We want our own sausage caulking gun for window fitters and façade crews. They use 600 ml foil packs all day, and the guns they buy now either slip or need two hands. The packs are 46 to 49 mm across and mostly about 340 mm long. Nozzles are the usual loose cones with a 54 mm flange. Cold sealant is stiff, so I want 2,500 N on the pack from no more than 300 N of squeeze at the end of the trigger, and nothing may bend when somebody does that against a blocked nozzle. A pack should take no more than 60 full squeezes, and short squeezes have to count too, for small joints.

At the end of a bead the thumb of the same hand must take the pressure off, with no more than 50 N while 300 N is still on the pack. Fitters cut their nozzles at a slant, so the front has to turn right round and stay where it's put. They also need something to pierce foil seals that can't get lost. The gun lives in vans and on scaffolds, in rain, dust and sealant, and it has to keep its grip when its works are oily. Keep it under 550 mm long with the rod pushed in. I'd like 0.9 kg empty; 1.1 kg is the limit.

We plan 50,000 a year. It's a middle-priced trade tool: cost matters, but not at the price of returns. We're an ordinary hand-tool maker, with presses, lathes, drilling, welding and assembly in house, and regular suppliers for forging, moulding, casting, sheet metal, bar and tube, rubber, springs, heat treatment, coatings and fasteners.

**Design reasoning**

The hard case is a blocked nozzle and a strong hand. The brief asks for 2,500 N; I size the parts at 3,000 N and treat that as a peak, not the load of every stroke. In a 51 mm bore it is 3,000 / 2,043 mm² = 1.5 MPa.

**Force against number of squeezes**

The trigger is a lever with a push pin above its pivot. Its tip is about 139 mm from the pivot. With the pins 12 mm apart the ratio is 11.6:1 at its lowest, in mid-swing, so 2,500 N needs 215 N before friction. Pins 16 mm apart would give 8.7:1 and 287 N, which friction takes past 300 N. Pins 8 mm apart would leave a step of about 4.5 mm and some 77 squeezes. At 12 mm, a swing of 38.5 degrees moves the pin 7.9 mm.

**A rod without teeth**

A toothed rod and pawl would hold well, but a squeeze shorter than a tooth moves nothing. I choose a smooth rod gripped by two tilting plates: one drives, the other holds.

A plate locks if the friction coefficient exceeds its gripping length divided by twice the distance from rod axis to push point. The drive plate is 5 mm thick and is pushed at least 13.5 mm off the axis. A plain hole would need 5 / 27 = 0.19 and would slip on oil. I relieve the hole from behind to a land of 2 mm, which needs 0.07. The release plate gets the same land and bears 15.6 mm off the axis, so it needs 0.06.

The drive plate's relief is 9.5 mm wide. When the plate bites, the rod comes 3 mm × tan 4.9° = 0.26 mm nearer to the relief's wall at the rear edge. A 9 mm relief would leave 0.14 mm there, which I estimate is used up near full thrust; the rear edge would then bear too, and the plate would need 0.14 and slip on oil. At 9.5 mm 0.39 mm is left.

The drive plate's hole is 8.2 mm on an 8 mm rod, so it bites at 4.9 degrees. At rest a rib and the push pin hold it at 3 degrees, where the rod is free. The remaining 1.9 degrees cost 0.8 mm of pin travel, and 7.1 mm reaches the rod. The return spring is 17.9 mm long at rest and about 10 mm at full stroke, clear of solid at about 7.2 mm.

Both plates are 42CrMo4, stamped, drilled and hardened to 50 HRC. The rod is the same steel at 40 HRC, so the plates' edges dig into it. As a strut of 346 mm with pinned ends, the 8 mm rod buckles at about 3,400 N; a 7 mm rod would go at 2,000 N. The release plate also bends the rod with 3,000 N × 15.6 mm = 46.8 N m, which is 930 MPa, plus 60 MPa of thrust. Bright bar as supplied would kink, so the rod is induction hardened between its threads.

To release, the thumb swings the plate square against a nub on the frame. Its spring gives 10 to 12 N at 15.6 mm from the cross bar and the thumb acts at about 50 mm, so an unloaded rod is freed with 3 to 4 N.

**Frame and trigger**

A frame folded from steel would need a welded nose, a separate handle and added pivots. At 50,000 a year a die pays, so frame and trigger are die-cast A380, parted in the middle plane with 2 degrees of draft, then drilled and powder coated. The handle sits under the mechanism, which keeps the length behind the barrel to about 97 mm. The trigger straddles the frame; its cheeks are 6 mm thick at the pins and a little over 3 mm in the grip. The pins are headed 42CrMo4, hardened, and each is closed by a bought M4 screw that seats on the pin's end, so the cheeks are never pinched.

**A thin tube with coarse threads**

The barrel is drawn 6061 tube, 54 mm outside with a 1.5 mm wall and 381 mm long. Hoop stress is 25 MPa in the full wall. I want a coarse M60 × 3 thread for sealant-covered hands, but its depth of about 1.8 mm is more than the wall. A tube 60 mm outside could carry it and would add about 500 g, which breaks the mass limit. Instead a turned aluminium collar is pressed on each end and its skirt rolled into a groove. The groove's wall bears 3,000 N on about 84 mm², or 36 MPa.

The caps are die-cast A380 with grip pads. Moulded in PA6-GF30 they would be 72 g lighter, but at 3,000 N the front cap's first thread would come close to its breaking stress. That cap could burst off at someone, and the rear cap, with the same thread under the same pull, could let the whole barrel go. A380 breaks at about 320 MPa, the nylon at about 180 MPa dry and less when moist. The caps are powder coated first, then bored and threaded, so that no coat tightens the thread. It runs on the collar's aluminium, so it is greased. The front opening of 40 mm leaves a 7 mm ledge for the nozzle's flange.

**Turning and staying put**

The rear cap turns on the 19.7 mm journal of a hollow steel screw in the frame's nose. The screw tightens on its own shoulder, so nobody sets the play by feel: the journal leaves 0.4 mm. A bought wave washer in the acetal swivel ring takes that up with 145 N. Drag is 145 N × 0.2 × 18 mm × 2 faces, about 1 N m. Thrust goes through a 49 mm steel washer into the screw's head and bypasses the wave washer.

**Piston and small things**

The HDPE piston has a 50.4 mm heel and twelve thin lips, 51.6 mm across when free, which wipe the bore. A dished steel plate backs it. The knob is moulded PA6-GF30. It stops the forward travel against the release plate, and a hard squeeze there would load the bare face of its nylon neck to 100 MPa or more. A steel M6 washer covers that face and spreads the load over 81 mm², for 3,000 / 81 = 37 MPa. The knob's nut takes the same load from the floor of its pocket over only about 32 mm², or 94 MPa, so it needs such a washer too, in a round pocket. The piercing pin is 2.5 mm spring wire; its eye turns under a rivet on the handle, and a low pip keeps it folded. A slot in the frame's fin lets the gun hang. Nuts, pin screws, plain washers and wave washer are bought.

**Assembly**

Rivet the piercing pin. Put the drive plate in the window and its spring through the nose. Stack cap washer, rear cap, swivel ring and wave washer on the barrel screw and tighten it at 20 N m with thread locker. Fit the trigger and its pins, then the release spring and plate. Feed the rod, with its washer and knob, from the rear and build the piston on it. Grease the collars' threads and screw on the barrel, already fitted with collars, then the front cap.

**Check against the brief**

- Packs: met for 340 mm; 346 mm is free ahead of the drawn-back piston, and the 51 mm bore takes 49 mm. A slim 46 mm pack holding 600 ml is about 360 mm long and must be pressed in as the cap goes on; try this with cold sealant, and lengthen barrel and rod if it fails, though 14 mm more takes the rod's buckling load down to about 3,100 N.
- Nozzle flange of 54 mm: met, narrowly; the cap's floor is flat to about 54.4 mm, inside its rounded corner. Flanges in use must be measured for their spread.
- 2,500 N from 300 N: about 250 N at the tip with friction, to be tested. At mid-grip it takes about 410 N, and an ordinary one-handed squeeze gives only about 1,500 N. Stiff sealant can then still need two hands. Gearing for 2,500 N would cut the pin's travel to 7.9 × 1,500 / 2,500 = 4.7 mm; with the same 1.1 mm lost to tilt and play, a pack would take about 95 squeezes, so the buyer must choose.
- Nothing bends: missed by estimate; to be tested. At 3,000 N I estimate local peaks at or above yield beside both plates' holes, at the frame's cross bar, and at the pivot holes of frame and trigger. The rod, when fully out, has only about 13% in hand against buckling as a strut with pinned ends; what a slight bow or an off-centre push adds must be worked out. Plates, cross bar and pivot bosses need more metal, worked out to keep every peak below yield; the drive plate must also win back the 4% that its wide relief takes beside the hole. The cast caps are well short of breaking, but whether their first thread stays below yield is to be tested.
- 60 squeezes: met. Pin play cuts the step to about 6.8 mm, so the full travel of 346 mm takes 51.
- Short squeezes: met beyond the first millimetre or so of pin travel.
- Thumb force: missed by estimate; to be tested. It is 37 N with 300 N on an oily rod (friction 0.10), but about 57 N at 0.15, which is over the 50 N allowed. The cross bar must bear 11 mm off the rod's axis, with the release plate's land cut to 1.4 mm to lock as before, and the plate must reach 10 mm lower, bent back clear of the spur. A dry rod at 0.20 then takes (300 × (11 - 1.4 / 0.4) + 12 × 11) / 55 = 43 N. The plate's fork then comes within about 2 mm of its hole, so this shape has to be worked out together with the plate's strength.
- Turning and staying: a full turn is met, and the hold is to be tested. A heavy pack may let the barrel droop by up to 0.6 degrees until the first squeeze.
- Piercing tool that can't get lost: met; a 10 mm rivet head holds its eye, 5.9 mm wide inside.
- Oily works: both plates lock at 0.10 by the sum above, as long as the drive plate's rear edge stays clear of the rod at full thrust; to be tested.
- Rain, dust and sealant: to be tested, also on the caps' threads, which grit may gall on the aluminium collars.
- Length: met, 483 mm against 550 mm.
- Mass: 1.06 kg, leaving about 40 g for the changes still to come. The limit is met as drawn, and must be checked again once they are in; the wished-for 0.9 kg is missed by about 160 g, through collars, cast caps and strong plates, and stays open until the buyer answers.
- Cost: not costed; suppliers' prices are needed first.
- All-day use: not shown. Wear of rod and plate edges, and fatigue of the castings, must be worked out for everyday thrust and tested.

The stronger plates, cross bar and pivot bosses, the lower cross bar with its longer release plate, and the washer under the knob's nut aren't in the model below yet. They and these steps hold up its release:

1. Redraw plates, frame, trigger and knob, and load them, the rod and the caps to 3,000 N.
2. Try grip, squeeze force and thumb force on dry and oily rods.
3. Test wear, fatigue, weather and grit, the front's hold and slim cold packs, measure nozzle flanges, cost the gun, and ask the buyer about one-handed force and mass.

design.py (build123d, millimetres) builds the pieces and their assembly, and ends with product, the parts list, where each made piece names the folder of its shop programs. Its other words: bodies: what moves as one, the first standing still; joins: how the copies of a body hold; joints: a tree, each at 0 in the pose drawn; after: joints that move first; holds_by: the pair that keeps a setting, or hand, or load; flexible: thin and springy; stops: copies that meet at the end of a range; followers: pushed along until they touch; springs: their two ends; order: each copy with the way it comes from, and how far; show: about six seconds of the product at work; stands: false if it is held, hung or bolted down; comes_out: pulls right out; bends: pressed aside as the other moves; yearly: how many are made in a year; spec: the ratings, loads, sizes and flows of such a product.

FILE: design.py
"""Sausage caulking gun, 15 inch, with a smooth-rod friction drive and a barrel that turns."""
from math import acos, atan, cos, degrees, hypot, radians, sin, tan

from build123d import *


AXIS_HEIGHT = 168.5
DRAFT, CAST_R = 2, 0.8
ON_FLOOR = (Align.CENTER, Align.CENTER, Align.MIN)

# Barrel and caps
BARREL_D, BARREL_L = 54, 381
BORE = 51  # takes 600 ml foil packs
SEAT_D, SEAT_L, SEAT_GRIP, LEAD_IN = 53.7, 17, 0.1, 0.6  # each collar is pressed on a turned seat
GROOVE_D, GROOVE_AT, GROOVE_W = 52.7, 2.5, 3
COLLAR_L, COLLAR_LEAD_IN, SKIRT_L, SKIRT_T = 14, 0.2, 4, 1
CAP_THREAD, CAP_PITCH, THREAD_PLAY = 60, 3, 0.3  # M60 x 3; the play comes off the collar
CAP_WALL, CAP_FILLET, CAP_THREAD_END = 4.5, 1.1, 11  # the thread keeps away from the floor, where the wall bends most
CAP_L, CAP_D, CAP_EDGE, CAP_LEAN = 23.5, 66, 2.5, 0.3
RIM_D, RIM_L, BAND_L, MOUTH_D, MOUTH_L = 69, 2.5, 5.5, 63.5, 2.5
PADS, PAD_D, PAD_W, PAD_PROUD, PAD_EDGE, PAD_INNER_D = 6, 68, 16, 1, 4.5, 52
OUTLET_D = 40  # takes a cone nozzle with a 54 flange

# Swivel
NOSE_D, RING_T = 47, 2.5
WASHER_D, WASHER_T = 49, 2.5  # wide and stiff, to load the cap's floor near its wall
WAVE_D, WAVE_BORE, WAVE_T, WAVES, WAVE_RECESS = 40, 31, 0.5, 3, 1.3  # 3 high when free; it presses with 145 N
JOURNAL_D, SWIVEL_HOLE, END_PLAY = 19.7, 20, 0.4
SCREW_THREAD, SCREW_PITCH, SCREW_L, SCREW_AF, SCREW_HEAD = 16, 1.5, 17.5, 30, 4.5  # M16 x 1.5
RELIEF_D, RELIEF_L = 13.7, 2

# Rod, piston and knob
ROD_D, GUIDE_D, TRAVEL = 8, 8.3, 343
PISTON_THREAD, PISTON_THREAD_L, STACK_L, PISTON_WASHER_T = 8, 26, 23.5, 1.6  # M8
THRUST_NUT_H, THRUST_FLANGE_D, THRUST_FLANGE_T = 8, 17.9, 1.2  # DIN 6923 M8
PISTON_D, PISTON_L, PISTON_WALL, PISTON_NOSE_D = 51.6, 18, 1.6, 29  # free size; the bore bends each lip in by 0.3
HEEL_D, HEEL_H, LIPS, LIP_SLOT, LIP_H, LIP_ROOT, LIP_EDGE = 50.4, 8, 12, 0.7, 15, 1.3, 0.8
BACKING_D, BACKING_T = 43, 2  # without the piston it enters a 310 ml cartridge
STACK_HOLE, DISH, DISH_RADII, DISH_BEND = 8.4, 4.5, (9.5, 15.5), 5
KNOB_D, KNOB_L, KNOB_NECK, KNOB_RIM, KNOB_FLARE_R = 40, 16.5, 12, 4, 15
KNOB_THREAD, KNOB_THREAD_L, KNOB_WASHER_T, KNOB_NUT_AF, KNOB_FLOOR, KNOB_BOWL, KNOB_WALL = 6, 14.6, 1.6, 10, 5, (8, 9), 2.5  # M6

# Trigger, drawn about its pivot with the push pin straight above; outlines are corners (back, up, radius)
PIVOT, PIN_SPACING, TRIGGER_OPEN, TRIGGER_SWING = (39, -25.5), 12, 19, 38.5
TRIGGER_W, TRIGGER_WALL, FINGER_ROUND = 23.6, 3, 8
HEAD_WALL, WALL_BLEND = 6, (-10, -45)  # the cheeks thicken toward the pins
CHEEK_PLAY = 1.4  # beside the pivot boss, with room for the channel's draft and the powder coat
TRIGGER_SIDE = [(-31, -31.5, 2), (-23.5, -27, 20), (-9, -6, 30), (-5.5, 20, 6), (10, 14, 9), (11.5, -5.5, 30), (-7, -40, 50), (-7, -116, 30),
                (-21, -134, 20), (-31, -136)]
CHANNEL_SIDE = [(-35, 22), (-35, -14), (-11.5, -15.5), (-21, -29, 20), (-35, -39), (-35, -121.5), (20, -124.5), (20, 22)]
FINGER_LINE = [(-33, -24), (-32.5, -32.5), (-29, -38), (-23, -45), (-22.5, -50.5), (-26.5, -60), (-22.5, -68), (-21, -76), (-24.5, -85.5),
               (-21, -97), (-24, -105), (-20, -116), (-22.5, -126.5), (-29, -136), (-32, -140)]
PIN_HEAD_D, PIN_DOME = 9.4, 2.5  # truss head M4, JIS B 1111
PIN_HOLE, PIN_D, PIN_L, PIN_HEAD_H, PIN_SLOT = 6, 5.8, TRIGGER_W + 0.6, 2.5, 1.2
PIN_THREAD, PIN_TAP_L, PIN_DRILL_L, PIN_SCREW_L = 4, 6.5, 8, 5  # M4

# Drive plate, release plate and their springs (wire, outside, active coils, free length)
DRIVE_T, DRIVE_LEAN, DRIVE_HALF = 5, 3, [(4.8, -17, 2.5), (4.8, -6, 3), (11, -4.5, 2.5), (11, 4, 4), (5.5, 10, 3), (5.5, 13.5, 2)]
RELEASE_T, RELEASE_W, FORK_TOP, FORK_R = 3, 26, 20, 1.5
THUMB_AT, THUMB_L, THUMB_ANGLE, THUMB_R = 21.5, 21, 17, 6
LAND = 2
DRIVE_HOLE, DRIVE_RELIEF, RELEASE_HOLE, FORK_W, FORK_ROOT = 8.2, 9.5, 8.3, 8.6, 11
DRIVE_SPRING, RELEASE_SPRING = (1.2, 12.5, 4, 22), (0.9, 12, 2.5, 13)

# Puncture pin
WIRE_D, WIRE_L, WIRE_LEAN, WIRE_SWING, EYE_R, EYE_CRANK, EYE_WRAP = 2.5, 88, 10.7, 60, 4.2, 60, 295
EYE_PITCH = 0.3  # the eye is wound like a spring washer, and the rivet presses it flat
RIVET, RIVET_HEAD_D, RIVET_HEAD_H = (58, -56), 10, 1.5
RIVET_HOLE, RIVET_D, SHOULDER_D, UPSET_D, UPSET_H = 4, 3.9, 5.7, 6, 2

# Frame, measured back from its nose and up from the rod
FLANGE_T, BOSS_D, BOSS_L = 3, 26, 21
WINDOW_TOP, WINDOW_FLOOR, WALL_FRONT, WALL_BACK = 15, -19, 54.5, 59
SPINE_FRONT, SPINE_W = 52.5, 15  # stiffens the rear wall and lengthens the rod's guide
ROOF_W, GRIP_W, KNEE_RIB_W, NOSE_RIB_W = 21, 19, 10.2, 40
WEB_T, FIN_T, LUG_T = 6.5, 4.5, 7
HEAD_WEB_T = 8.5  # from WEB_T at the nose, the web thickens toward the pivot
HANGER, HANGER_L, HANGER_W = (37, 28), 17, 8.5
BAR, BAR_D, BAR_L = (72, 16), 7, 20
BAR_ROOT_D = 9  # leaves room for a blend between bar and lug
STOP_HEIGHT = 10  # where the rib under the roof meets the drive plate
EJECTOR, EJECTOR_D, EJECTOR_W = (6, 7), 4.5, 32
MARK, MARK_D, MARK_DEPTH = (61, 17.5), 4, 0.2
PIP, PIP_D, PIP_H, PIP_SLOPE = (66, -112.5), 3, 0.5, 30
PIVOT_BOSS_D, PIVOT_BOSS_W = 14, TRIGGER_W - 2 * HEAD_WALL - CHEEK_PLAY

# Worked out
PUSH_PIN = (PIVOT[0] + PIN_SPACING * sin(radians(TRIGGER_OPEN)), PIVOT[1] + PIN_SPACING * cos(radians(TRIGGER_OPEN)))
STROKE = PIN_SPACING * (sin(radians(TRIGGER_OPEN)) + sin(radians(TRIGGER_SWING - TRIGGER_OPEN)))  # 7.9, at 11.6 : 1 from the tip
BITE, COCK = (acos(ROD_D / hypot(hole, LAND)) - atan(LAND / hole) for hole in (DRIVE_HOLE, RELEASE_HOLE))  # the plates' tilts when they bite
LEAN = radians(DRIVE_LEAN)  # the drive plate's tilt at rest, 1.9 degrees short of its bite
ADVANCE = STROKE - (BITE - LEAN) * (STOP_HEIGHT - PUSH_PIN[1])  # 7.1 of the stroke reach the rod
DRIVE_BACK, PIN_STOP = PUSH_PIN[0] - PIN_D / 2 / cos(LEAN) - PUSH_PIN[1] * tan(LEAN), PUSH_PIN[0] + PIN_D / 2
DRIVE_FRONT, DRIVE_STOP = DRIVE_BACK - DRIVE_T / cos(LEAN), DRIVE_BACK + STOP_HEIGHT * tan(LEAN)
DRIVE_OUTLINE = DRIVE_HALF + [(-u, v, radius) for u, v, radius in reversed(DRIVE_HALF)]
DRIVE_RELIEF_L = DRIVE_T - LAND - (DRIVE_RELIEF - DRIVE_HOLE) / 2 / tan(radians(59))  # ends in a drill's cone
DRIVE_SPRING_L = DRIVE_FRONT - DRIVE_SPRING[1] / 2 * tan(LEAN) - SCREW_L
ROCKER = (BAR[0] - BAR_D / 2 * cos(COCK), BAR[1] - BAR_D / 2 * sin(COCK))  # where the release plate bears on the cross bar
NUB_END = BAR[0] - BAR_D / 2 - RELEASE_T  # stops it square to the rod
RELEASE_BACK = ROCKER[0] + ROCKER[1] * tan(COCK)
RELEASE_FRONT = RELEASE_BACK - RELEASE_T / cos(COCK)
RELEASE_SINK_D = RELEASE_HOLE + 2 * (RELEASE_T - LAND)
RELEASE_SPRING_L = RELEASE_FRONT - RELEASE_SPRING[1] / 2 * tan(COCK) - WALL_BACK
KNOB_AT = RELEASE_BACK + KNOB_NECK / 2 * tan(COCK)
ROD_HOME = ROCKER[0] - KNOB_AT  # the knob's washer meets the release plate when that is pressed
REAR_CAP_AT = -END_PLAY - RING_T
BARREL_AT = REAR_CAP_AT - CAP_WALL
JOURNAL_L = WASHER_T - BARREL_AT
THRUST_NUT_AT = -JOURNAL_L - SCREW_HEAD - TRAVEL
PISTON_AT = THRUST_NUT_AT - THRUST_NUT_H - BACKING_T
ROD_L = KNOB_AT + KNOB_THREAD_L - THRUST_NUT_AT + STACK_L
CAP_CORE_D, COLLAR_D, COLLAR_BORE = CAP_THREAD - CAP_PITCH, CAP_THREAD - THREAD_PLAY, SEAT_D - SEAT_GRIP
SKIRT_D = COLLAR_BORE + 2 * SKIRT_T

# The frame's outlines
NOSE = [(0, 0), (0, NOSE_D / 2), (FLANGE_T, NOSE_D / 2, 1), (FLANGE_T, 21.5), (8.5, BOSS_D / 2, 1), (BOSS_L + 0.3, BOSS_D / 2, 1), (BOSS_L + 1, 0)]
NOSE_RIB = [(2, -2), (8.5, -2, 1.5), (8.5, 2, 1.5), (2, 2)]
POCKET, POCKET_L = [(10, -7, 1.5), (15, -7, 1.5), (15, 7, 1.5), (10, 7, 1.5), (11.5, 0, 10)], 14
ROOF = [(1, 0), (1, 18), (WALL_BACK, 18, 7), (WALL_BACK, -14), (WALL_FRONT, -14), (WALL_FRONT, WINDOW_TOP, 4), (BOSS_L, WINDOW_TOP, 2.5), (BOSS_L, 0)]
FIN = [(2.5, 16.5), (2.5, 20.5), (27, 35.5, 2), (45, 35.5, 2), (55.5, 28.5), (55.5, 15.5), (50, 16.5)]
STOP_RIB = [(DRIVE_STOP + 1, 16), (DRIVE_STOP - 0.2, STOP_HEIGHT - 1, 1), (SPINE_FRONT, STOP_HEIGHT - 1, 4.5), (SPINE_FRONT, 0), (56, 0), (56, 15), (50, 16)]
SPINE = [(SPINE_FRONT, 15.5), (SPINE_FRONT, -14), (56.5, -30), (58, -14), (58, 14), (56, 15.5)]
LUG = [(54.5, 16), (54.5, 29.5), (BAR[0], 19), (BAR[0], 12.5), (WALL_BACK, 11.5, 3), (WALL_BACK, 7), (57, 7)]
NUB = [(58, -16.5), (NUB_END, -16.5, 1), (NUB_END, -20, 1), (58, -20.5)]
HEAD_WEB = [(2, -8), (2, -22), (42, -42, 11), (49.5, -35), (57.5, -41), (57.5, 0), (SPINE_FRONT, 0), (SPINE_FRONT, -11, 5), (PIN_STOP, -11, 1.2),
            (PIN_STOP, WINDOW_FLOOR + 1, 2), (BOSS_L, WINDOW_FLOOR, 8), (BOSS_L, -8)]
KNEE_RIB = [(47.5, -36, 1), (58, -45.5), (58, -36.5), (53.5, -36.5, 2), (50, -33, 1)]
SPUR, SPUR_FLANGE = (80.5, -59.5), [(55, -13), (56, -44, 3), (76.5, -61.5), (81.5, -60.5), (59.5, -41.5, 7), (58.5, -13)]
HANDLE_WEB = [(34, -30), (34, -36.5), (45.5, -42, 14), (71.8, -160), (79, -149), (66, -67), (75, -62), (76, -58), (57.5, -42), (57.5, -14.5), (50, -14.5)]
BACK_LINE, BACK_RADII = [(82, -57), (63.5, -62.5), (76.5, -150), (71, -159.5)], (11, 18)
CROWN = [(0, 0), (5.5, 0), (5, 6.5, 8), (0.7, 10.5, 1)]  # half the section of the handle's back
TIP_GUARD = [(73, -144, 0.5), (78, -143.5), (77.5, -153)]


def outline(*corners):
    """A closed sketch through corners (u, v), rounded where a radius follows."""
    with BuildSketch() as sketch:
        Polygon(*[c[:2] for c in corners], align=None)
        for u, v, radius in (c for c in corners if len(c) == 3):
            fillet(sketch.vertices().sort_by_distance((u, v, 0))[0], radius)
    return sketch.sketch


def half_section(*corners):
    """The same through corners (radius, height), to revolve about Z."""
    return Plane.XZ * outline(*corners)


def disc(at, d):
    with BuildSketch() as sketch, Locations(at):
        Circle(d / 2)
    return sketch.sketch


def drafted(sketch, height):
    """An extrusion from the parting, with draft all round."""
    with BuildPart() as pad:
        extrude(sketch, height)
        draft(pad.faces().sort_by(Axis.Z)[1:-1], Plane.XY, DRAFT)
    return pad.part


def web_roots(part, thickness):
    """The edges where walls rise from the webs of that thickness."""
    webs = part.faces().filter_by(Plane.XY).filter_by(lambda f: abs(f.center().Z - thickness / 2) < 0.01)
    walls = part.faces().filter_by(lambda f: f.center().Z > thickness / 2 + CAST_R)
    return [edge for edge in webs.edges() if edge in walls.edges()]


def make_frame_casting():
    """The frame as the two die halves form it; the parting is z = 0."""
    with BuildPart() as frame:
        # handle: a web with a crowned back, which curls at the tip and ends in a spur above the hand
        with BuildLine() as back:
            FilletPolyline(*BACK_LINE, radius=BACK_RADII)
        top, tip = (Plane(back.line @ t, x_dir=(back.line % t).cross(Vector(0, 0, -1)), z_dir=back.line % t) for t in (0, 1))
        sweep(top * outline(*CROWN), back.wire())
        add(drafted(outline(*SPUR_FLANGE), GRIP_W / 2))
        split(bisect_by=Plane(SPUR, z_dir=(0.9, 0.4, 0.1)), keep=Keep.BOTTOM)
        add(drafted(outline(*HANDLE_WEB), WEB_T / 2))
        fillet(web_roots(frame, WEB_T), CAST_R)
        # roof and rear wall of the window, and the fin with its hanging slot
        add(drafted(outline(*ROOF), ROOF_W / 2))
        with BuildSketch():
            add(outline(*FIN))
            with Locations(HANGER):
                SlotOverall(HANGER_L, HANGER_W, mode=Mode.SUBTRACT)
        extrude(amount=FIN_T / 2)
        fillet(web_roots(frame, FIN_T), CAST_R)
        # web under the window, which carries the pivot and stops the push pin
        taper = Plane((0, 0, WEB_T / 2), z_dir=((WEB_T - HEAD_WEB_T) / 2, 0, BOSS_L + 3))
        add(drafted(outline(*HEAD_WEB), HEAD_WEB_T / 2).split(taper, Keep.BOTTOM))
        add(drafted(disc(PIVOT, PIVOT_BOSS_D), PIVOT_BOSS_W / 2))
        add(drafted(outline(*KNEE_RIB), KNEE_RIB_W / 2))
        # spine of the rear wall, and the rib that frees the drive plate at rest
        add(drafted(outline(*SPINE), SPINE_W / 2))
        fillet(web_roots(frame, SPINE_W), CAST_R)
        add(drafted(outline(*STOP_RIB), LUG_T / 2))
        # lug, cross bar with its blended root, and stop nub of the release plate
        add(drafted(outline(*LUG), LUG_T / 2))
        add(drafted(disc(BAR, BAR_ROOT_D), LUG_T / 2))
        add(drafted(disc(BAR, BAR_D), BAR_L / 2))
        fillet(frame.edges().filter_by(GeomType.CIRCLE).filter_by(lambda e: (e.arc_center - (*BAR, LUG_T / 2)).length < 0.01).sort_by(SortBy.RADIUS)[0], CAST_R)
        add(drafted(outline(*NUB), LUG_T / 2))
        # rib and ejector boss behind the nose's flange
        add(drafted(outline(*NOSE_RIB), NOSE_RIB_W / 2))
        add(drafted(disc(EJECTOR, EJECTOR_D), EJECTOR_W / 2))
        mirror(about=Plane.XY)
        revolve(tip * outline(*CROWN), Axis(tip.origin, tip.x_dir), 180)
        revolve(outline(*NOSE), Axis.X)
        # on the near side, an ejector's mark on the lug, a pip that keeps the puncture pin folded and a guard for its tip
        with Locations((*MARK, LUG_T / 2)):
            Cylinder(MARK_D / 2, 2 * MARK_DEPTH, mode=Mode.SUBTRACT)
        with Locations((*PIP, WEB_T / 2)):
            Cone(PIP_D / 2, PIP_D / 2 - PIP_H / tan(radians(PIP_SLOPE)), PIP_H, align=ON_FLOOR)
        add(drafted(outline(*TIP_GUARD), WEB_T / 2 + WIRE_D))
    return frame.part


def nose_pocket():
    """Cores the thick place above the nose; the swivel ring covers it"""
    return Plane.YZ * drafted(outline(*POCKET), POCKET_L)


def make_frame():
    with BuildPart() as frame:
        add(make_frame_casting())
        add(nose_pocket(), mode=Mode.SUBTRACT)
        with Locations(Plane.YZ.reverse()):
            CounterBoreHole(GUIDE_D / 2, SCREW_THREAD / 2, BOSS_L + 2, WALL_BACK + 1)
        for at, d in ((PIVOT, PIN_HOLE), (RIVET, RIVET_HOLE)):
            with Locations(at):
                Hole(d / 2)
    return frame.part


def finger_grooves(wall=0):
    """What lies ahead of the trigger's round, grooved front, or ahead of a face one wall behind it."""
    with BuildPart() as cutter:
        with BuildLine():
            Spline(*FINGER_LINE)
        with BuildSketch(Plane(FINGER_LINE[0], x_dir=(1, 0, 0), z_dir=(0, -1, 0))), Locations((FINGER_ROUND, 0)):
            Rectangle(2 * TRIGGER_W, 2 * TRIGGER_W, align=(Align.MAX, Align.CENTER))
            Ellipse(FINGER_ROUND - wall, TRIGGER_W / 2 + 0.3 - wall, mode=Mode.SUBTRACT)
        sweep(normal=(0, -1, 0))
    return cutter.part


def make_trigger_blank():
    with BuildPart() as blank:
        add(drafted(outline(*TRIGGER_SIDE), TRIGGER_W / 2))
        fillet(blank.edges().group_by(Axis.Z)[-1], CAST_R)
        mirror(about=Plane.XY)
        add(finger_grooves(), mode=Mode.SUBTRACT)
    return blank.part


def make_trigger_channel():
    """The room between the cheeks, open to the rear and, astride the frame, to the front."""
    rear = Plane((25, 0, 0), x_dir=(0, 1, 0), z_dir=(-1, 0, 0))
    head, grip = (TRIGGER_W / 2 - wall + rear.origin.X * tan(radians(DRAFT)) for wall in (HEAD_WALL, TRIGGER_WALL))
    side = [(30, head), (WALL_BLEND[0], head, 20), (WALL_BLEND[1], grip, 20), (-130, grip)]
    with BuildPart() as channel:
        extrude(outline(*CHANNEL_SIDE), TRIGGER_W, both=True)
        add(rear * drafted(outline(*side, *[(up, -half, *radius) for up, half, *radius in reversed(side)]), 65), mode=Mode.INTERSECT)
        fillet(channel.edges().filter_by(Axis.Z, reverse=True), CAST_R)
        add(finger_grooves(TRIGGER_WALL), mode=Mode.SUBTRACT)
    return channel.part


def make_trigger():
    with BuildPart() as trigger:
        add(make_trigger_blank())
        add(make_trigger_channel(), mode=Mode.SUBTRACT)
        with Locations((0, 0), (0, PIN_SPACING)):
            Hole(PIN_HOLE / 2)
    return trigger.part


def make_trigger_pin():
    """A slotted head on the far side; tapped for the screw, which seats on its end and not on the trigger"""
    with BuildPart() as pin:
        revolve(half_section((0, -PIN_HEAD_H), (PIN_HEAD_D / 2, -PIN_HEAD_H, 1), (PIN_HEAD_D / 2, 0), (PIN_D / 2, 0), (PIN_D / 2, PIN_L), (0, PIN_L)))
        with Locations((0, 0, PIN_L)):
            Hole(PIN_THREAD / 2, PIN_TAP_L)
        with Locations((0, 0, -PIN_HEAD_H)):
            Box(2 * PIN_HEAD_D, PIN_SLOT, PIN_SLOT, align=ON_FLOOR, mode=Mode.SUBTRACT)
    return pin.part


def make_pin_screw():
    top, rim = (0, PIN_DOME), (PIN_HEAD_D / 2, PIN_DOME / 3)
    with BuildPart() as screw:
        with BuildSketch(Plane.XZ):
            with BuildLine():
                Polyline(top, (0, -PIN_SCREW_L), (PIN_THREAD / 2, -PIN_SCREW_L), (PIN_THREAD / 2, 0), (PIN_HEAD_D / 2, 0), rim)
                TangentArc(top, rim, tangent=(1, 0))
            make_face()
        revolve()
        for plane in (Plane.XZ, Plane.YZ):  # cross recess PH2
            extrude(plane * outline((-2.5, PIN_DOME), (-0.8, 0), (0.8, 0), (2.5, PIN_DOME)), 0.5, both=True, mode=Mode.SUBTRACT)
    return screw.part

def make_drive_plate():
    """Its foot hangs between the trigger's cheeks. The hole is relieved from behind, and its front edge stays sharp"""
    hole, relief, land = DRIVE_HOLE / 2, DRIVE_RELIEF / 2, DRIVE_T - LAND
    with BuildPart() as plate:
        extrude(outline(*DRIVE_OUTLINE), DRIVE_T)
        Hole(hole)
        revolve(half_section((0, 0), (relief, 0), (relief, DRIVE_RELIEF_L), (hole, land), (0, land)), mode=Mode.SUBTRACT)
    return plate.part


def make_release_plate():
    """Its hole is countersunk from behind, and its front edge stays sharp"""
    with BuildPart() as plate:
        with BuildSketch():
            side, fork = RELEASE_W / 2, FORK_W / 2
            add(outline((side, -THUMB_AT), (side, FORK_TOP, 2 * FORK_R), (fork, FORK_TOP, FORK_R), (fork, FORK_ROOT, FORK_R),
                        (-fork, FORK_ROOT, FORK_R), (-fork, FORK_TOP, FORK_R), (-side, FORK_TOP, 2 * FORK_R), (-side, -THUMB_AT)))
        extrude(amount=RELEASE_T)
        with Locations((0, 0, RELEASE_T)):
            CounterSinkHole(RELEASE_HOLE / 2, RELEASE_SINK_D / 2, counter_sink_angle=90)
        bend = Axis((0, -THUMB_AT, RELEASE_T + THUMB_R), (-1, 0, 0))
        revolve(plate.faces().sort_by(Axis.Y)[0], bend, THUMB_ANGLE)
        pad = outline((side, 0), (-side, 0), (-side, -THUMB_L, side - 1), (side, -THUMB_L, side - 1))
        extrude((Pos(0, -THUMB_AT) * pad).rotate(bend, THUMB_ANGLE), RELEASE_T)
    return plate.part


def make_ring(outer, bore, length):
    with BuildPart() as ring:
        Cylinder(outer / 2, length, align=ON_FLOOR)
        Hole(bore / 2)
    return ring.part


def make_drive_spring():
    wire, outer = DRIVE_SPRING[:2]
    return make_ring(outer, outer - 2 * wire, DRIVE_SPRING_L)

def make_release_spring():
    wire, outer = RELEASE_SPRING[:2]
    return make_ring(outer, outer - 2 * wire, RELEASE_SPRING_L)


def make_swivel_ring():
    """Its rear face has a recess for the wave washer"""
    with BuildPart() as ring:
        add(make_ring(NOSE_D, SWIVEL_HOLE, RING_T))
        add(Pos(Z=RING_T - WAVE_RECESS) * make_ring(WAVE_D + 1, WAVE_BORE - 1, WAVE_RECESS), mode=Mode.SUBTRACT)
    return ring.part


def make_wave_washer():
    """Drawn 0.2 into the swivel ring, which it presses"""
    rise = END_PLAY + WAVE_RECESS + 0.2 - WAVE_T
    with BuildPart() as washer:
        with BuildLine() as rims:
            for r in (WAVE_BORE / 2, WAVE_D / 2):
                Spline(*[(r * cos(a), r * sin(a), rise * sin(WAVES * a / 2) ** 2) for a in map(radians, range(0, 360, 10))], periodic=True)
        add(Solid.extrude(Face.make_surface_from_curves(*rims.edges()), (0, 0, WAVE_T)))
    return washer.part


def make_cap_washer():
    return make_ring(WASHER_D, SWIVEL_HOLE, WASHER_T)


def make_rod():
    """From the knob's end to the piston's."""
    with BuildPart() as rod:
        revolve(half_section((0, 0), (KNOB_THREAD / 2, 0), (KNOB_THREAD / 2, KNOB_THREAD_L), (ROD_D / 2, KNOB_THREAD_L), (ROD_D / 2, ROD_L), (0, ROD_L)))
        ends = rod.edges().filter_by(GeomType.CIRCLE).sort_by(Axis.Z)
        chamfer([ends[0], ends[-1]], 0.8)
    return rod.part


def make_knob():
    """A trumpet, hollow from behind, with a hexagon pocket for its nut"""
    rim, middle = KNOB_D / 2, KNOB_L - KNOB_RIM / 2
    neck, edge, hollow = (KNOB_NECK / 2, 0), (rim, KNOB_L - KNOB_RIM), (rim - KNOB_WALL - 0.5, middle + 0.3)
    with BuildPart() as knob:
        with BuildSketch(Plane.XZ) as section:
            with BuildLine():
                Polyline(KNOB_BOWL, (0, KNOB_BOWL[1]), (0, 0), neck)
                RadiusArc(neck, edge, KNOB_FLARE_R)
                Polyline(edge, (rim, middle), (rim - 0.2, KNOB_L), (rim - KNOB_WALL, KNOB_L), hollow)
                RadiusArc(KNOB_BOWL, hollow, KNOB_FLARE_R + KNOB_WALL)
            make_face()
            fillet(section.vertices().filter_by(lambda v: v.X > rim / 2 and v.Y != middle), 1)
        revolve()
        with BuildSketch(Plane.XY.offset(KNOB_FLOOR)):
            RegularPolygon(KNOB_NUT_AF / 2 + 0.1, 6, major_radius=False)
        extrude(amount=KNOB_L, taper=-1, mode=Mode.SUBTRACT)
        Hole(KNOB_THREAD / 2 + 0.1)
    return knob.part


def make_puncture_pin():
    with BuildPart() as pin:
        with BuildLine():
            shank = Line((0, -WIRE_L), (0, -2 * EYE_R * sin(radians(EYE_CRANK))))
            crank = JernArc(shank @ 1, shank % 1, EYE_R, -EYE_CRANK)
            JernArc(crank @ 1, crank % 1, EYE_R, EYE_WRAP)
        with BuildSketch(Plane.XZ.offset(WIRE_L)):
            Circle(WIRE_D / 2)
        sweep()
    return pin.part


def make_pin_rivet(tail_d=UPSET_D):
    """A shoulder rivet whose head presses on the wire's sprung eye; the tail is upset behind the web"""
    top, shank = WIRE_D + RIVET_HEAD_H, RIVET_D / 2
    with BuildPart() as rivet:
        revolve(half_section((0, top), (RIVET_HEAD_D / 2, top, 0.5), (RIVET_HEAD_D / 2, WIRE_D), (SHOULDER_D / 2, WIRE_D), (SHOULDER_D / 2, 0),
                             (shank, 0), (shank, -WEB_T), (0, -WEB_T)))
        extrude(Pos(Z=-WEB_T) * disc((0, 0), tail_d), -UPSET_H * (UPSET_D / tail_d) ** 2)
    return rivet.part


def make_barrel_screw():
    """A hollow shoulder screw, tightened on the frame's nose with 20 N m: the barrel's journal and the rod's front guide"""
    thread, end, journal = SCREW_THREAD / 2, -SCREW_L, JOURNAL_D / 2
    with BuildPart() as screw:
        revolve(half_section((0, end), (thread - 1, end), (thread, end + 1), (thread, -RELIEF_L), (RELIEF_D / 2, -RELIEF_L), (RELIEF_D / 2, 0),
                             (journal - 0.3, 0), (journal, 0.3), (journal, JOURNAL_L), (0, JOURNAL_L)))
        with BuildSketch(Plane.XY.offset(JOURNAL_L)):
            RegularPolygon(SCREW_AF / 2, 6, major_radius=False)
        extrude(amount=SCREW_HEAD)
        Hole(GUIDE_D / 2)
    return screw.part


def make_cap(opening, threaded=True):
    """The closed end lies on z = 0, the mouth looks up."""
    band, mouth, pad, core = CAP_L - BAND_L, CAP_L - MOUTH_L, PAD_D / 2, CAP_CORE_D / 2
    with BuildPart() as cap:
        # grip pads, which wrap round the closed end
        revolve(half_section((PAD_INNER_D / 2, 1), (PAD_INNER_D / 2 + 2, -PAD_PROUD), (pad - CAP_LEAN, -PAD_PROUD, PAD_EDGE),
                             (pad, band), (core, band)))
        with BuildSketch(Plane.XY.offset(band).reverse()), PolarLocations(core, PADS):
            Rectangle(PAD_W, PAD_W)
        extrude(amount=CAP_L, taper=1, mode=Mode.INTERSECT)
        # cup, band and rim
        revolve(half_section((0, 0), (CAP_D / 2 - CAP_LEAN, 0, CAP_EDGE), (CAP_D / 2, band, 0.5), (pad, band), (pad + 0.1, CAP_L - RIM_L - 0.5),
                             (RIM_D / 2, CAP_L - RIM_L), (RIM_D / 2, CAP_L), (0, CAP_L)))
        # the bore is turned and the thread cut after casting and coating
        bore = [(core - 0.1, CAP_THREAD_END), (CAP_THREAD / 2, CAP_THREAD_END), (CAP_THREAD / 2, mouth)] if threaded else [(core, mouth)]
        revolve(half_section((0, CAP_WALL), (core - 0.2, CAP_WALL, CAP_FILLET), *bore, (MOUTH_D / 2, mouth), (MOUTH_D / 2 + 0.1, CAP_L), (0, CAP_L)), mode=Mode.SUBTRACT)
        Cone(opening / 2, opening / 2 + 0.05, CAP_WALL, align=ON_FLOOR, mode=Mode.SUBTRACT)
    return cap.part


def make_front_cap():
    return make_cap(OUTLET_D)


def make_rear_cap():
    return make_cap(SWIVEL_HOLE)


def make_barrel():
    """Each end has a seat and a groove for its collar, and a lead-in for the piston's lips"""
    end, bore, seat, groove = BARREL_L / 2, BORE / 2, SEAT_D / 2, GROOVE_D / 2
    half = [(BARREL_D / 2, SEAT_L + 1), (seat, SEAT_L), (seat, GROOVE_AT + GROOVE_W), (groove, GROOVE_AT + GROOVE_W), (groove, GROOVE_AT),
            (seat, GROOVE_AT), (seat, 0), (bore + LEAD_IN, 0), (bore, 2 * LEAD_IN)]
    with BuildPart() as barrel:
        revolve(half_section(*[(r, end - z) for r, z in half], *[(r, z - end) for r, z in reversed(half)]))
    return barrel.part


def make_collar(rolled=True):
    """Carries the cap's thread. Its skirt is rolled into the barrel's groove, and bears the thrust on the groove's outer wall"""
    bore, skirt, crest = COLLAR_BORE / 2, SKIRT_D / 2, COLLAR_D / 2
    sink = (COLLAR_BORE - GROOVE_D) / 2 if rolled else 0
    with BuildPart() as collar:
        revolve(half_section((bore - sink, 0), (skirt - sink, 0), (skirt - sink, GROOVE_W - 1), (skirt, GROOVE_W), (skirt, SKIRT_L),
                             (crest, SKIRT_L + crest - skirt), (crest, COLLAR_L), (bore + COLLAR_LEAD_IN, COLLAR_L), (bore, COLLAR_L - 1),
                             (bore, GROOVE_W), (bore - sink, GROOVE_W - 1)))
    return collar.part


def dish(rise, rim):
    """The front face of the backing plate, or a face parallel to it, from the hole to the rim."""
    inner, outer = DISH_RADII
    shift = -rise * tan(atan(DISH / (outer - inner)) / 2)
    return [(STACK_HOLE / 2, rise), (inner + shift, rise, DISH_BEND - rise), (outer + shift, DISH + rise, DISH_BEND + BACKING_T + rise), (rim, DISH + rise)]


def make_backing_plate():
    with BuildPart() as plate:
        revolve(half_section(*dish(-BACKING_T, BACKING_D / 2), *reversed(dish(0, BACKING_D / 2))))
    return plate.part


def piston_back():
    """The piston's outside, from the hole over the heel to the edge of the lips."""
    return [*dish(0, BACKING_D / 2), (HEEL_D / 2, HEEL_H), (PISTON_D / 2, LIP_H)]


def make_piston():
    """A nose that steers the foil outward, a closed heel that guides it, and thin lips that are sprung against the bore"""
    root, heel, tip, deck = BACKING_D / 2, HEEL_D / 2, PISTON_NOSE_D / 2, DISH + PISTON_WALL
    lip = [(PISTON_D / 2 - LIP_EDGE, LIP_H), (heel - LIP_ROOT, HEEL_H + 0.5, 1), (root - 0.8, deck, 1.5)]
    nose = [(tip + 1.1, deck, 0.5), (tip + 0.9, (deck + PISTON_L) / 2), (tip, PISTON_L), (tip - 1.2, PISTON_L), (tip - 1.4, deck - 1.4, 0.5)]
    with BuildPart() as piston:
        revolve(half_section(*piston_back(), *lip, *nose, (DISH_RADII[0] - 0.5, PISTON_WALL, 2), (STACK_HOLE / 2, PISTON_WALL)))
        with BuildSketch(Plane.XY.offset(HEEL_H + 1)), PolarLocations(heel, LIPS):
            Rectangle(4 * LIP_ROOT, LIP_SLOT)
        extrude(amount=LIP_H, taper=-0.6, mode=Mode.SUBTRACT)
    return piston.part


def make_nut(thread, flats, height, insert=0):
    with BuildPart() as nut:
        with BuildSketch():
            RegularPolygon(flats / 2, 6, major_radius=False)
        extrude(amount=height)
        Cylinder(0.45 * flats, height + insert, align=ON_FLOOR)
        Hole(thread / 2)
    return nut.part


def make_thrust_nut():
    with BuildPart() as nut:
        add(make_nut(PISTON_THREAD, 13, THRUST_NUT_H))
        add(Pos(Z=THRUST_NUT_H - THRUST_FLANGE_T) * make_ring(THRUST_FLANGE_D, PISTON_THREAD, THRUST_FLANGE_T))
    return nut.part


def point(x, z=0, y=0):
    return [x, y, AXIS_HEIGHT + z]


def on_side(at, y=0, turn=0):
    """Places a piece that is drawn in side view."""
    return Location(point(*at, y), (90, 0, turn))


def on_axis(x, way=-1, turn=0):
    """Places a piece on the rod's axis, its Z pointing forward (-1) or back (1)."""
    return Location(point(x), (90, 90 * way, 0)) * Rot(Z=turn)


FRONT, BACK, NEAR, FAR = [-1, 0, 0], [1, 0, 0], [0, -1, 0], [0, 1, 0]

if __name__ == "__main__":
    pin, pin_screw, collar = make_trigger_pin(), make_pin_screw(), make_collar()
    assembly = Compound(children=[
        on_side((0, 0)) * make_frame(),  # Frame-1
        on_side(PIVOT, turn=-TRIGGER_OPEN) * make_trigger(),  # Trigger-1
        *[on_side(at, PIN_L / 2) * pin for at in (PIVOT, PUSH_PIN)],  # Trigger pin
        *[on_side(at, -PIN_L / 2, -20) * pin_screw for at in (PIVOT, PUSH_PIN)],  # Pin screw
        on_axis(DRIVE_FRONT + LAND / 2 / cos(LEAN)) * Rot(X=-DRIVE_LEAN) * Pos(Z=LAND / 2 - DRIVE_T) * make_drive_plate(),  # Drive plate-1
        on_axis(SCREW_L, 1) * make_drive_spring(),  # Drive spring-1
        on_axis(RELEASE_FRONT + LAND / 2 / cos(COCK), 1) * Rot(X=-degrees(COCK)) * Pos(Z=-LAND / 2) * make_release_plate(),  # Release plate-1
        on_axis(WALL_BACK, 1) * make_release_spring(),  # Release spring-1
        on_axis(KNOB_AT + KNOB_THREAD_L) * make_rod(),  # Rod-1
        on_axis(KNOB_AT, 1) * make_ring(KNOB_NECK, 6.4, KNOB_WASHER_T),  # Knob washer-1
        on_axis(KNOB_AT + KNOB_WASHER_T, 1) * make_knob(),  # Knob-1
        on_axis(KNOB_AT + KNOB_WASHER_T + KNOB_FLOOR, 1) * make_nut(KNOB_THREAD, 10, 5.2, 1.8),  # Knob nut-1
        on_axis(THRUST_NUT_AT) * make_thrust_nut(),  # Thrust nut-1
        on_axis(PISTON_AT) * make_backing_plate(),  # Backing plate-1
        on_axis(PISTON_AT) * make_piston(),  # Piston-1
        on_axis(PISTON_AT - PISTON_WALL) * make_ring(16, STACK_HOLE, PISTON_WASHER_T),  # Piston washer-1
        on_axis(PISTON_AT - PISTON_WALL - PISTON_WASHER_T) * make_nut(PISTON_THREAD, 13, 6.8, 2.4),  # Piston nut-1
        on_side(RIVET, -(WEB_T + WIRE_D) / 2, WIRE_LEAN) * make_puncture_pin(),  # Puncture pin-1
        on_side(RIVET, -WEB_T / 2) * make_pin_rivet(),  # Pin rivet-1
        on_axis(0) * make_wave_washer(),  # Wave washer-1
        on_axis(REAR_CAP_AT, 1) * make_swivel_ring(),  # Swivel ring-1
        on_axis(REAR_CAP_AT, turn=-23) * make_rear_cap(),  # Rear cap-1
        on_axis(BARREL_AT) * make_cap_washer(),  # Cap washer-1
        on_axis(0) * make_barrel_screw(),  # Barrel screw-1
        on_axis(BARREL_AT - BARREL_L / 2) * make_barrel(),  # Barrel-1
        on_axis(BARREL_AT - GROOVE_AT) * collar,  # Collar-1
        on_axis(BARREL_AT - BARREL_L + GROOVE_AT, 1) * collar,  # Collar-2
        on_axis(BARREL_AT - BARREL_L - CAP_WALL, 1, 36) * make_front_cap(),  # Front cap-1
    ])


def thread(male, d, pitch, start, end):
    return {"male": male, "d": d, "pitch": pitch, "from": [0, 0, start], "to": [0, 0, end]}


def made(name, material, finish, **more):
    return {name: {"folder": name.lower().replace(" ", "_"), "material": material, "finish": finish, **more}}


CAP_THREADS = [thread(False, CAP_THREAD, CAP_PITCH, CAP_THREAD_END, CAP_L - MOUTH_L)]
UNSCREWED = 360 * (CAP_L - CAP_WALL) / CAP_PITCH
product = {
    "name": "Sausage caulking gun",
    "yearly": 50000,
    "stands": False,
    "pieces": {
        **made("Frame", "aluminium A380", "black paint", threads=[{"male": False, "d": SCREW_THREAD, "pitch": SCREW_PITCH, "from": [0, 0, 0], "to": [BOSS_L, 0, 0]}]),
        **made("Trigger", "aluminium A380", "black paint"),
        **made("Trigger pin", "alloy steel 42CrMo4", "blackened steel"),
        **made("Drive plate", "alloy steel 42CrMo4", "zinc steel"),
        **made("Drive spring", "spring steel", "zinc steel"),
        **made("Release plate", "alloy steel 42CrMo4", "zinc steel"),
        **made("Release spring", "spring steel", "zinc steel"),
        **made("Rod", "alloy steel 42CrMo4", "zinc steel"),
        **made("Knob", "PA6-GF30", "black plastic"),
        **made("Backing plate", "structural steel S355", "zinc steel"),
        **made("Piston", "HDPE", "white plastic", flexible=True),
        **made("Puncture pin", "spring steel", "zinc steel", flexible=True),
        **made("Pin rivet", "cold-heading steel C10C", "zinc steel", set=True),
        **made("Swivel ring", "acetal (POM)", "#e8d020 plastic"),
        **made("Rear cap", "aluminium A380", "black paint", threads=CAP_THREADS),
        **made("Front cap", "aluminium A380", "black paint", threads=CAP_THREADS),
        **made("Cap washer", "steel C45", "zinc steel"),
        **made("Barrel screw", "cold-heading steel C10C", "zinc steel", threads=[thread(True, SCREW_THREAD, SCREW_PITCH, -RELIEF_L, -SCREW_L)]),
        **made("Barrel", "aluminium 6061-T6", "aluminium"),
        **made("Collar", "aluminium 6061-T6", "aluminium", set=True, threads=[thread(True, CAP_THREAD, CAP_PITCH, SKIRT_L, COLLAR_L)]),
        "Pin screw": {"bought": "truss head screw M4 x 5, JIS B 1111, cross recess, with locking patch", "material": "steel", "finish": "blackened steel", "grams": 1.2,
                      "threads": [thread(True, PIN_THREAD, 0.7, 0, -PIN_SCREW_L)]},
        "Knob washer": {"bought": "ISO7089 M6"},
        "Knob nut": {"bought": "ISO7040 M6"},
        "Thrust nut": {"bought": "flange nut DIN 6923 M8", "material": "steel", "finish": "zinc steel", "grams": 7,
                       "threads": [thread(False, PISTON_THREAD, 1.25, 0, THRUST_NUT_H)]},
        "Piston washer": {"bought": "ISO7089 M8"},
        "Piston nut": {"bought": "ISO7040 M8"},
        "Wave washer": {"bought": "wave spring washer 40 x 31 x 0.5 for bearing preload, 3 waves, free height 3", "material": "spring steel",
                        "finish": "blackened steel", "grams": 2, "flexible": True},
    },
    "bodies": {
        "frame": ["Frame-1"],
        "trigger": ["Trigger-1", "Trigger pin-1", "Trigger pin-2", "Pin screw-1", "Pin screw-2"],  # the pins are free to turn in their holes
        "drive plate": ["Drive plate-1"],
        "release plate": ["Release plate-1"],
        "rod": ["Rod-1", "Knob washer-1", "Knob-1", "Knob nut-1", "Thrust nut-1", "Backing plate-1", "Piston-1", "Piston washer-1", "Piston nut-1"],
        "rear cap": ["Rear cap-1"],
        "barrel": ["Barrel-1", "Collar-1", "Collar-2"],
        "front cap": ["Front cap-1"],
        "puncture pin": ["Puncture pin-1"],
    },
    "joins": [["Pin rivet-1", "Frame-1", "stake"], ["Collar-1", "Barrel-1", "crimp"], ["Collar-2", "Barrel-1", "crimp"],
              ["Barrel screw-1", "Frame-1", "glue"], ["Thrust nut-1", "Rod-1", "glue"]],  # the threads carry the load, and the glue is thread locker

    "joints": [
        {"name": "squeeze", "type": "hinge", "on": "frame", "moves": "trigger", "at": point(*PIVOT), "axis": NEAR, "range": [0, TRIGGER_SWING]},
        # the drive plate first tilts 1.9 degrees further and bites; it takes the rod forward with it and slides back alone
        {"name": "drive", "type": "slide", "on": "frame", "moves": "drive plate", "at": point(DRIVE_BACK), "axis": FRONT, "range": [0, STROKE]},
        # the release plate has no pin: it hangs on the rod and rocks on the cross bar
        {"name": "release", "type": "hinge", "on": "frame", "moves": "release plate", "at": point(*ROCKER), "axis": FAR, "range": [0, degrees(COCK)]},
        # its spring cocks the release plate, which must be pressed only to draw the rod back; forward, the rod slips through
        {"name": "plunger", "type": "turn-slide", "on": "frame", "moves": "rod", "at": point(0), "axis": BACK, "range": [ROD_HOME, TRAVEL],
         "after": {"release": degrees(COCK)}, "holds_by": ["Release plate-1", "Rod-1"]},
        # the wave washer, which lies outside the thrust's path, gives 1.1 N m of drag; the barrel is screwed in with 5 N m
        {"name": "swivel", "type": "hinge", "on": "frame", "moves": "rear cap", "at": point(BARREL_AT), "axis": FRONT, "holds_by": ["Cap washer-1", "Rear cap-1"]},
        {"name": "barrel", "type": "screw", "on": "rear cap", "moves": "barrel", "at": point(BARREL_AT), "axis": FRONT, "pitch": CAP_PITCH,
         "range": [0, UNSCREWED], "comes_out": True},
        {"name": "cap", "type": "screw", "on": "barrel", "moves": "front cap", "at": point(BARREL_AT - BARREL_L), "axis": FRONT, "pitch": CAP_PITCH,
         "range": [0, UNSCREWED], "comes_out": True},
        {"name": "pierce", "type": "hinge", "on": "frame", "moves": "puncture pin", "at": point(*RIVET), "axis": FAR, "range": [0, WIRE_SWING],
         "holds_by": ["Pin rivet-1", "Puncture pin-1"]},
    ],
    "followers": [{"joint": "drive", "between": ["Drive plate-1", "Trigger pin-2"], "toward": -1}],
    "stops": [
        {"joint": "squeeze", "at": 0, "between": ["Trigger pin-2", "Frame-1"]},
        {"joint": "squeeze", "at": TRIGGER_SWING, "between": ["Trigger-1", "Frame-1"]},
        {"joint": "release", "at": 0, "between": ["Release plate-1", "Rod-1"]},
        {"joint": "release", "at": degrees(COCK), "between": ["Release plate-1", "Frame-1"]},
        {"joint": "plunger.slide", "at": ROD_HOME, "between": ["Knob washer-1", "Release plate-1"]},
        {"joint": "plunger.slide", "at": TRAVEL, "between": ["Thrust nut-1", "Barrel screw-1"]},
        {"joint": "barrel", "at": 0, "between": ["Barrel-1", "Rear cap-1"]},
        {"joint": "cap", "at": 0, "between": ["Front cap-1", "Barrel-1"]},  # in use a nozzle's flange lies between them
        {"joint": "pierce", "at": 0, "between": ["Puncture pin-1", "Frame-1"]},
        {"joint": "pierce", "at": WIRE_SWING, "between": ["Puncture pin-1", "Trigger-1"]},
    ],
    "bends": [["Puncture pin-1", "Frame-1"]],
    "springs": [
        {"copy": "Drive spring-1", "from": ["frame", point(SCREW_L)], "to": ["drive plate", point(SCREW_L + DRIVE_SPRING_L)]},
        {"copy": "Release spring-1", "from": ["frame", point(WALL_BACK)], "to": ["release plate", point(WALL_BACK + RELEASE_SPRING_L)]},
    ],

    "order": [
        {"put": ["Frame-1"]},
        {"put": ["Puncture pin-1"], "from": NEAR, "travel": 30},
        {"put": ["Pin rivet-1"], "from": NEAR, "travel": 40},
        {"put": ["Drive plate-1"], "from": NEAR, "travel": 40},
        {"put": ["Drive spring-1"], "from": FRONT, "travel": 50},
        {"group": "swivel", "steps": [
            {"put": ["Barrel screw-1"]},
            *[{"put": [copy], "from": BACK, "travel": 50} for copy in ("Cap washer-1", "Rear cap-1", "Swivel ring-1", "Wave washer-1")]]},
        {"put": ["@swivel"], "from": FRONT, "travel": 50},
        {"put": ["Trigger-1"], "from": [-0.5, 0, -1], "travel": 120},
        {"put": ["Trigger pin-1", "Trigger pin-2"], "from": FAR, "travel": 40},
        {"put": ["Pin screw-1", "Pin screw-2"], "from": NEAR, "travel": 30},
        {"put": ["Release spring-1"], "from": BACK, "travel": 30},
        {"put": ["Release plate-1"], "path": [[10 * sin(COCK), 0, -10 * cos(COCK)], [40, 0, 0]]},
        {"group": "pull", "steps": [{"put": ["Rod-1"]}, *[{"put": [copy], "from": BACK, "travel": 30} for copy in ("Knob washer-1", "Knob-1", "Knob nut-1")]]},
        {"put": ["@pull"], "from": BACK, "travel": 480},
        *[{"put": [copy], "from": FRONT, "travel": 40} for copy in ("Thrust nut-1", "Backing plate-1", "Piston-1", "Piston washer-1", "Piston nut-1")],
        {"group": "tube", "steps": [{"put": ["Barrel-1"]}, {"put": ["Collar-1"], "from": BACK, "travel": 30}, {"put": ["Collar-2"], "from": FRONT, "travel": 30}]},
        {"put": ["@tube"], "from": FRONT, "travel": 400},
        {"put": ["Front cap-1"], "from": FRONT, "travel": 40},
    ],
    "show": [
        {"move": {"release": degrees(COCK)}, "seconds": 0.3},
        {"move": {"plunger.slide": 200}, "seconds": 1.2},
        {"move": {"release": 0}, "seconds": 0.3},
        *[step for n in (1, 2, 3) for step in ({"move": {"squeeze": TRIGGER_SWING, "plunger.slide": 200 - n * ADVANCE}, "seconds": 0.7}, {"move": {"squeeze": 0}, "seconds": 0.4})],
        {"move": {"swivel": 180, "pierce": 35}, "seconds": 1},
    ],
    "spec": {
        "size": [483, 69, 204],
        "grams": 1056,
        "work": [{"drive": "squeeze", "by": "hand", "out": "drive", "travel": round(STROKE, 1), "newtons": 3000}],  # the rod gets 7.1 of it
        # with friction, the full thrust takes 300 N at the trigger's tip or 490 N at mid-grip
        "loads": [{"in": "Barrel-1", "bar": 15}, {"on": "Piston-1", "newtons": 3000, "way": BACK}, {"joint": "squeeze", "newtons": 300}],
    },
}
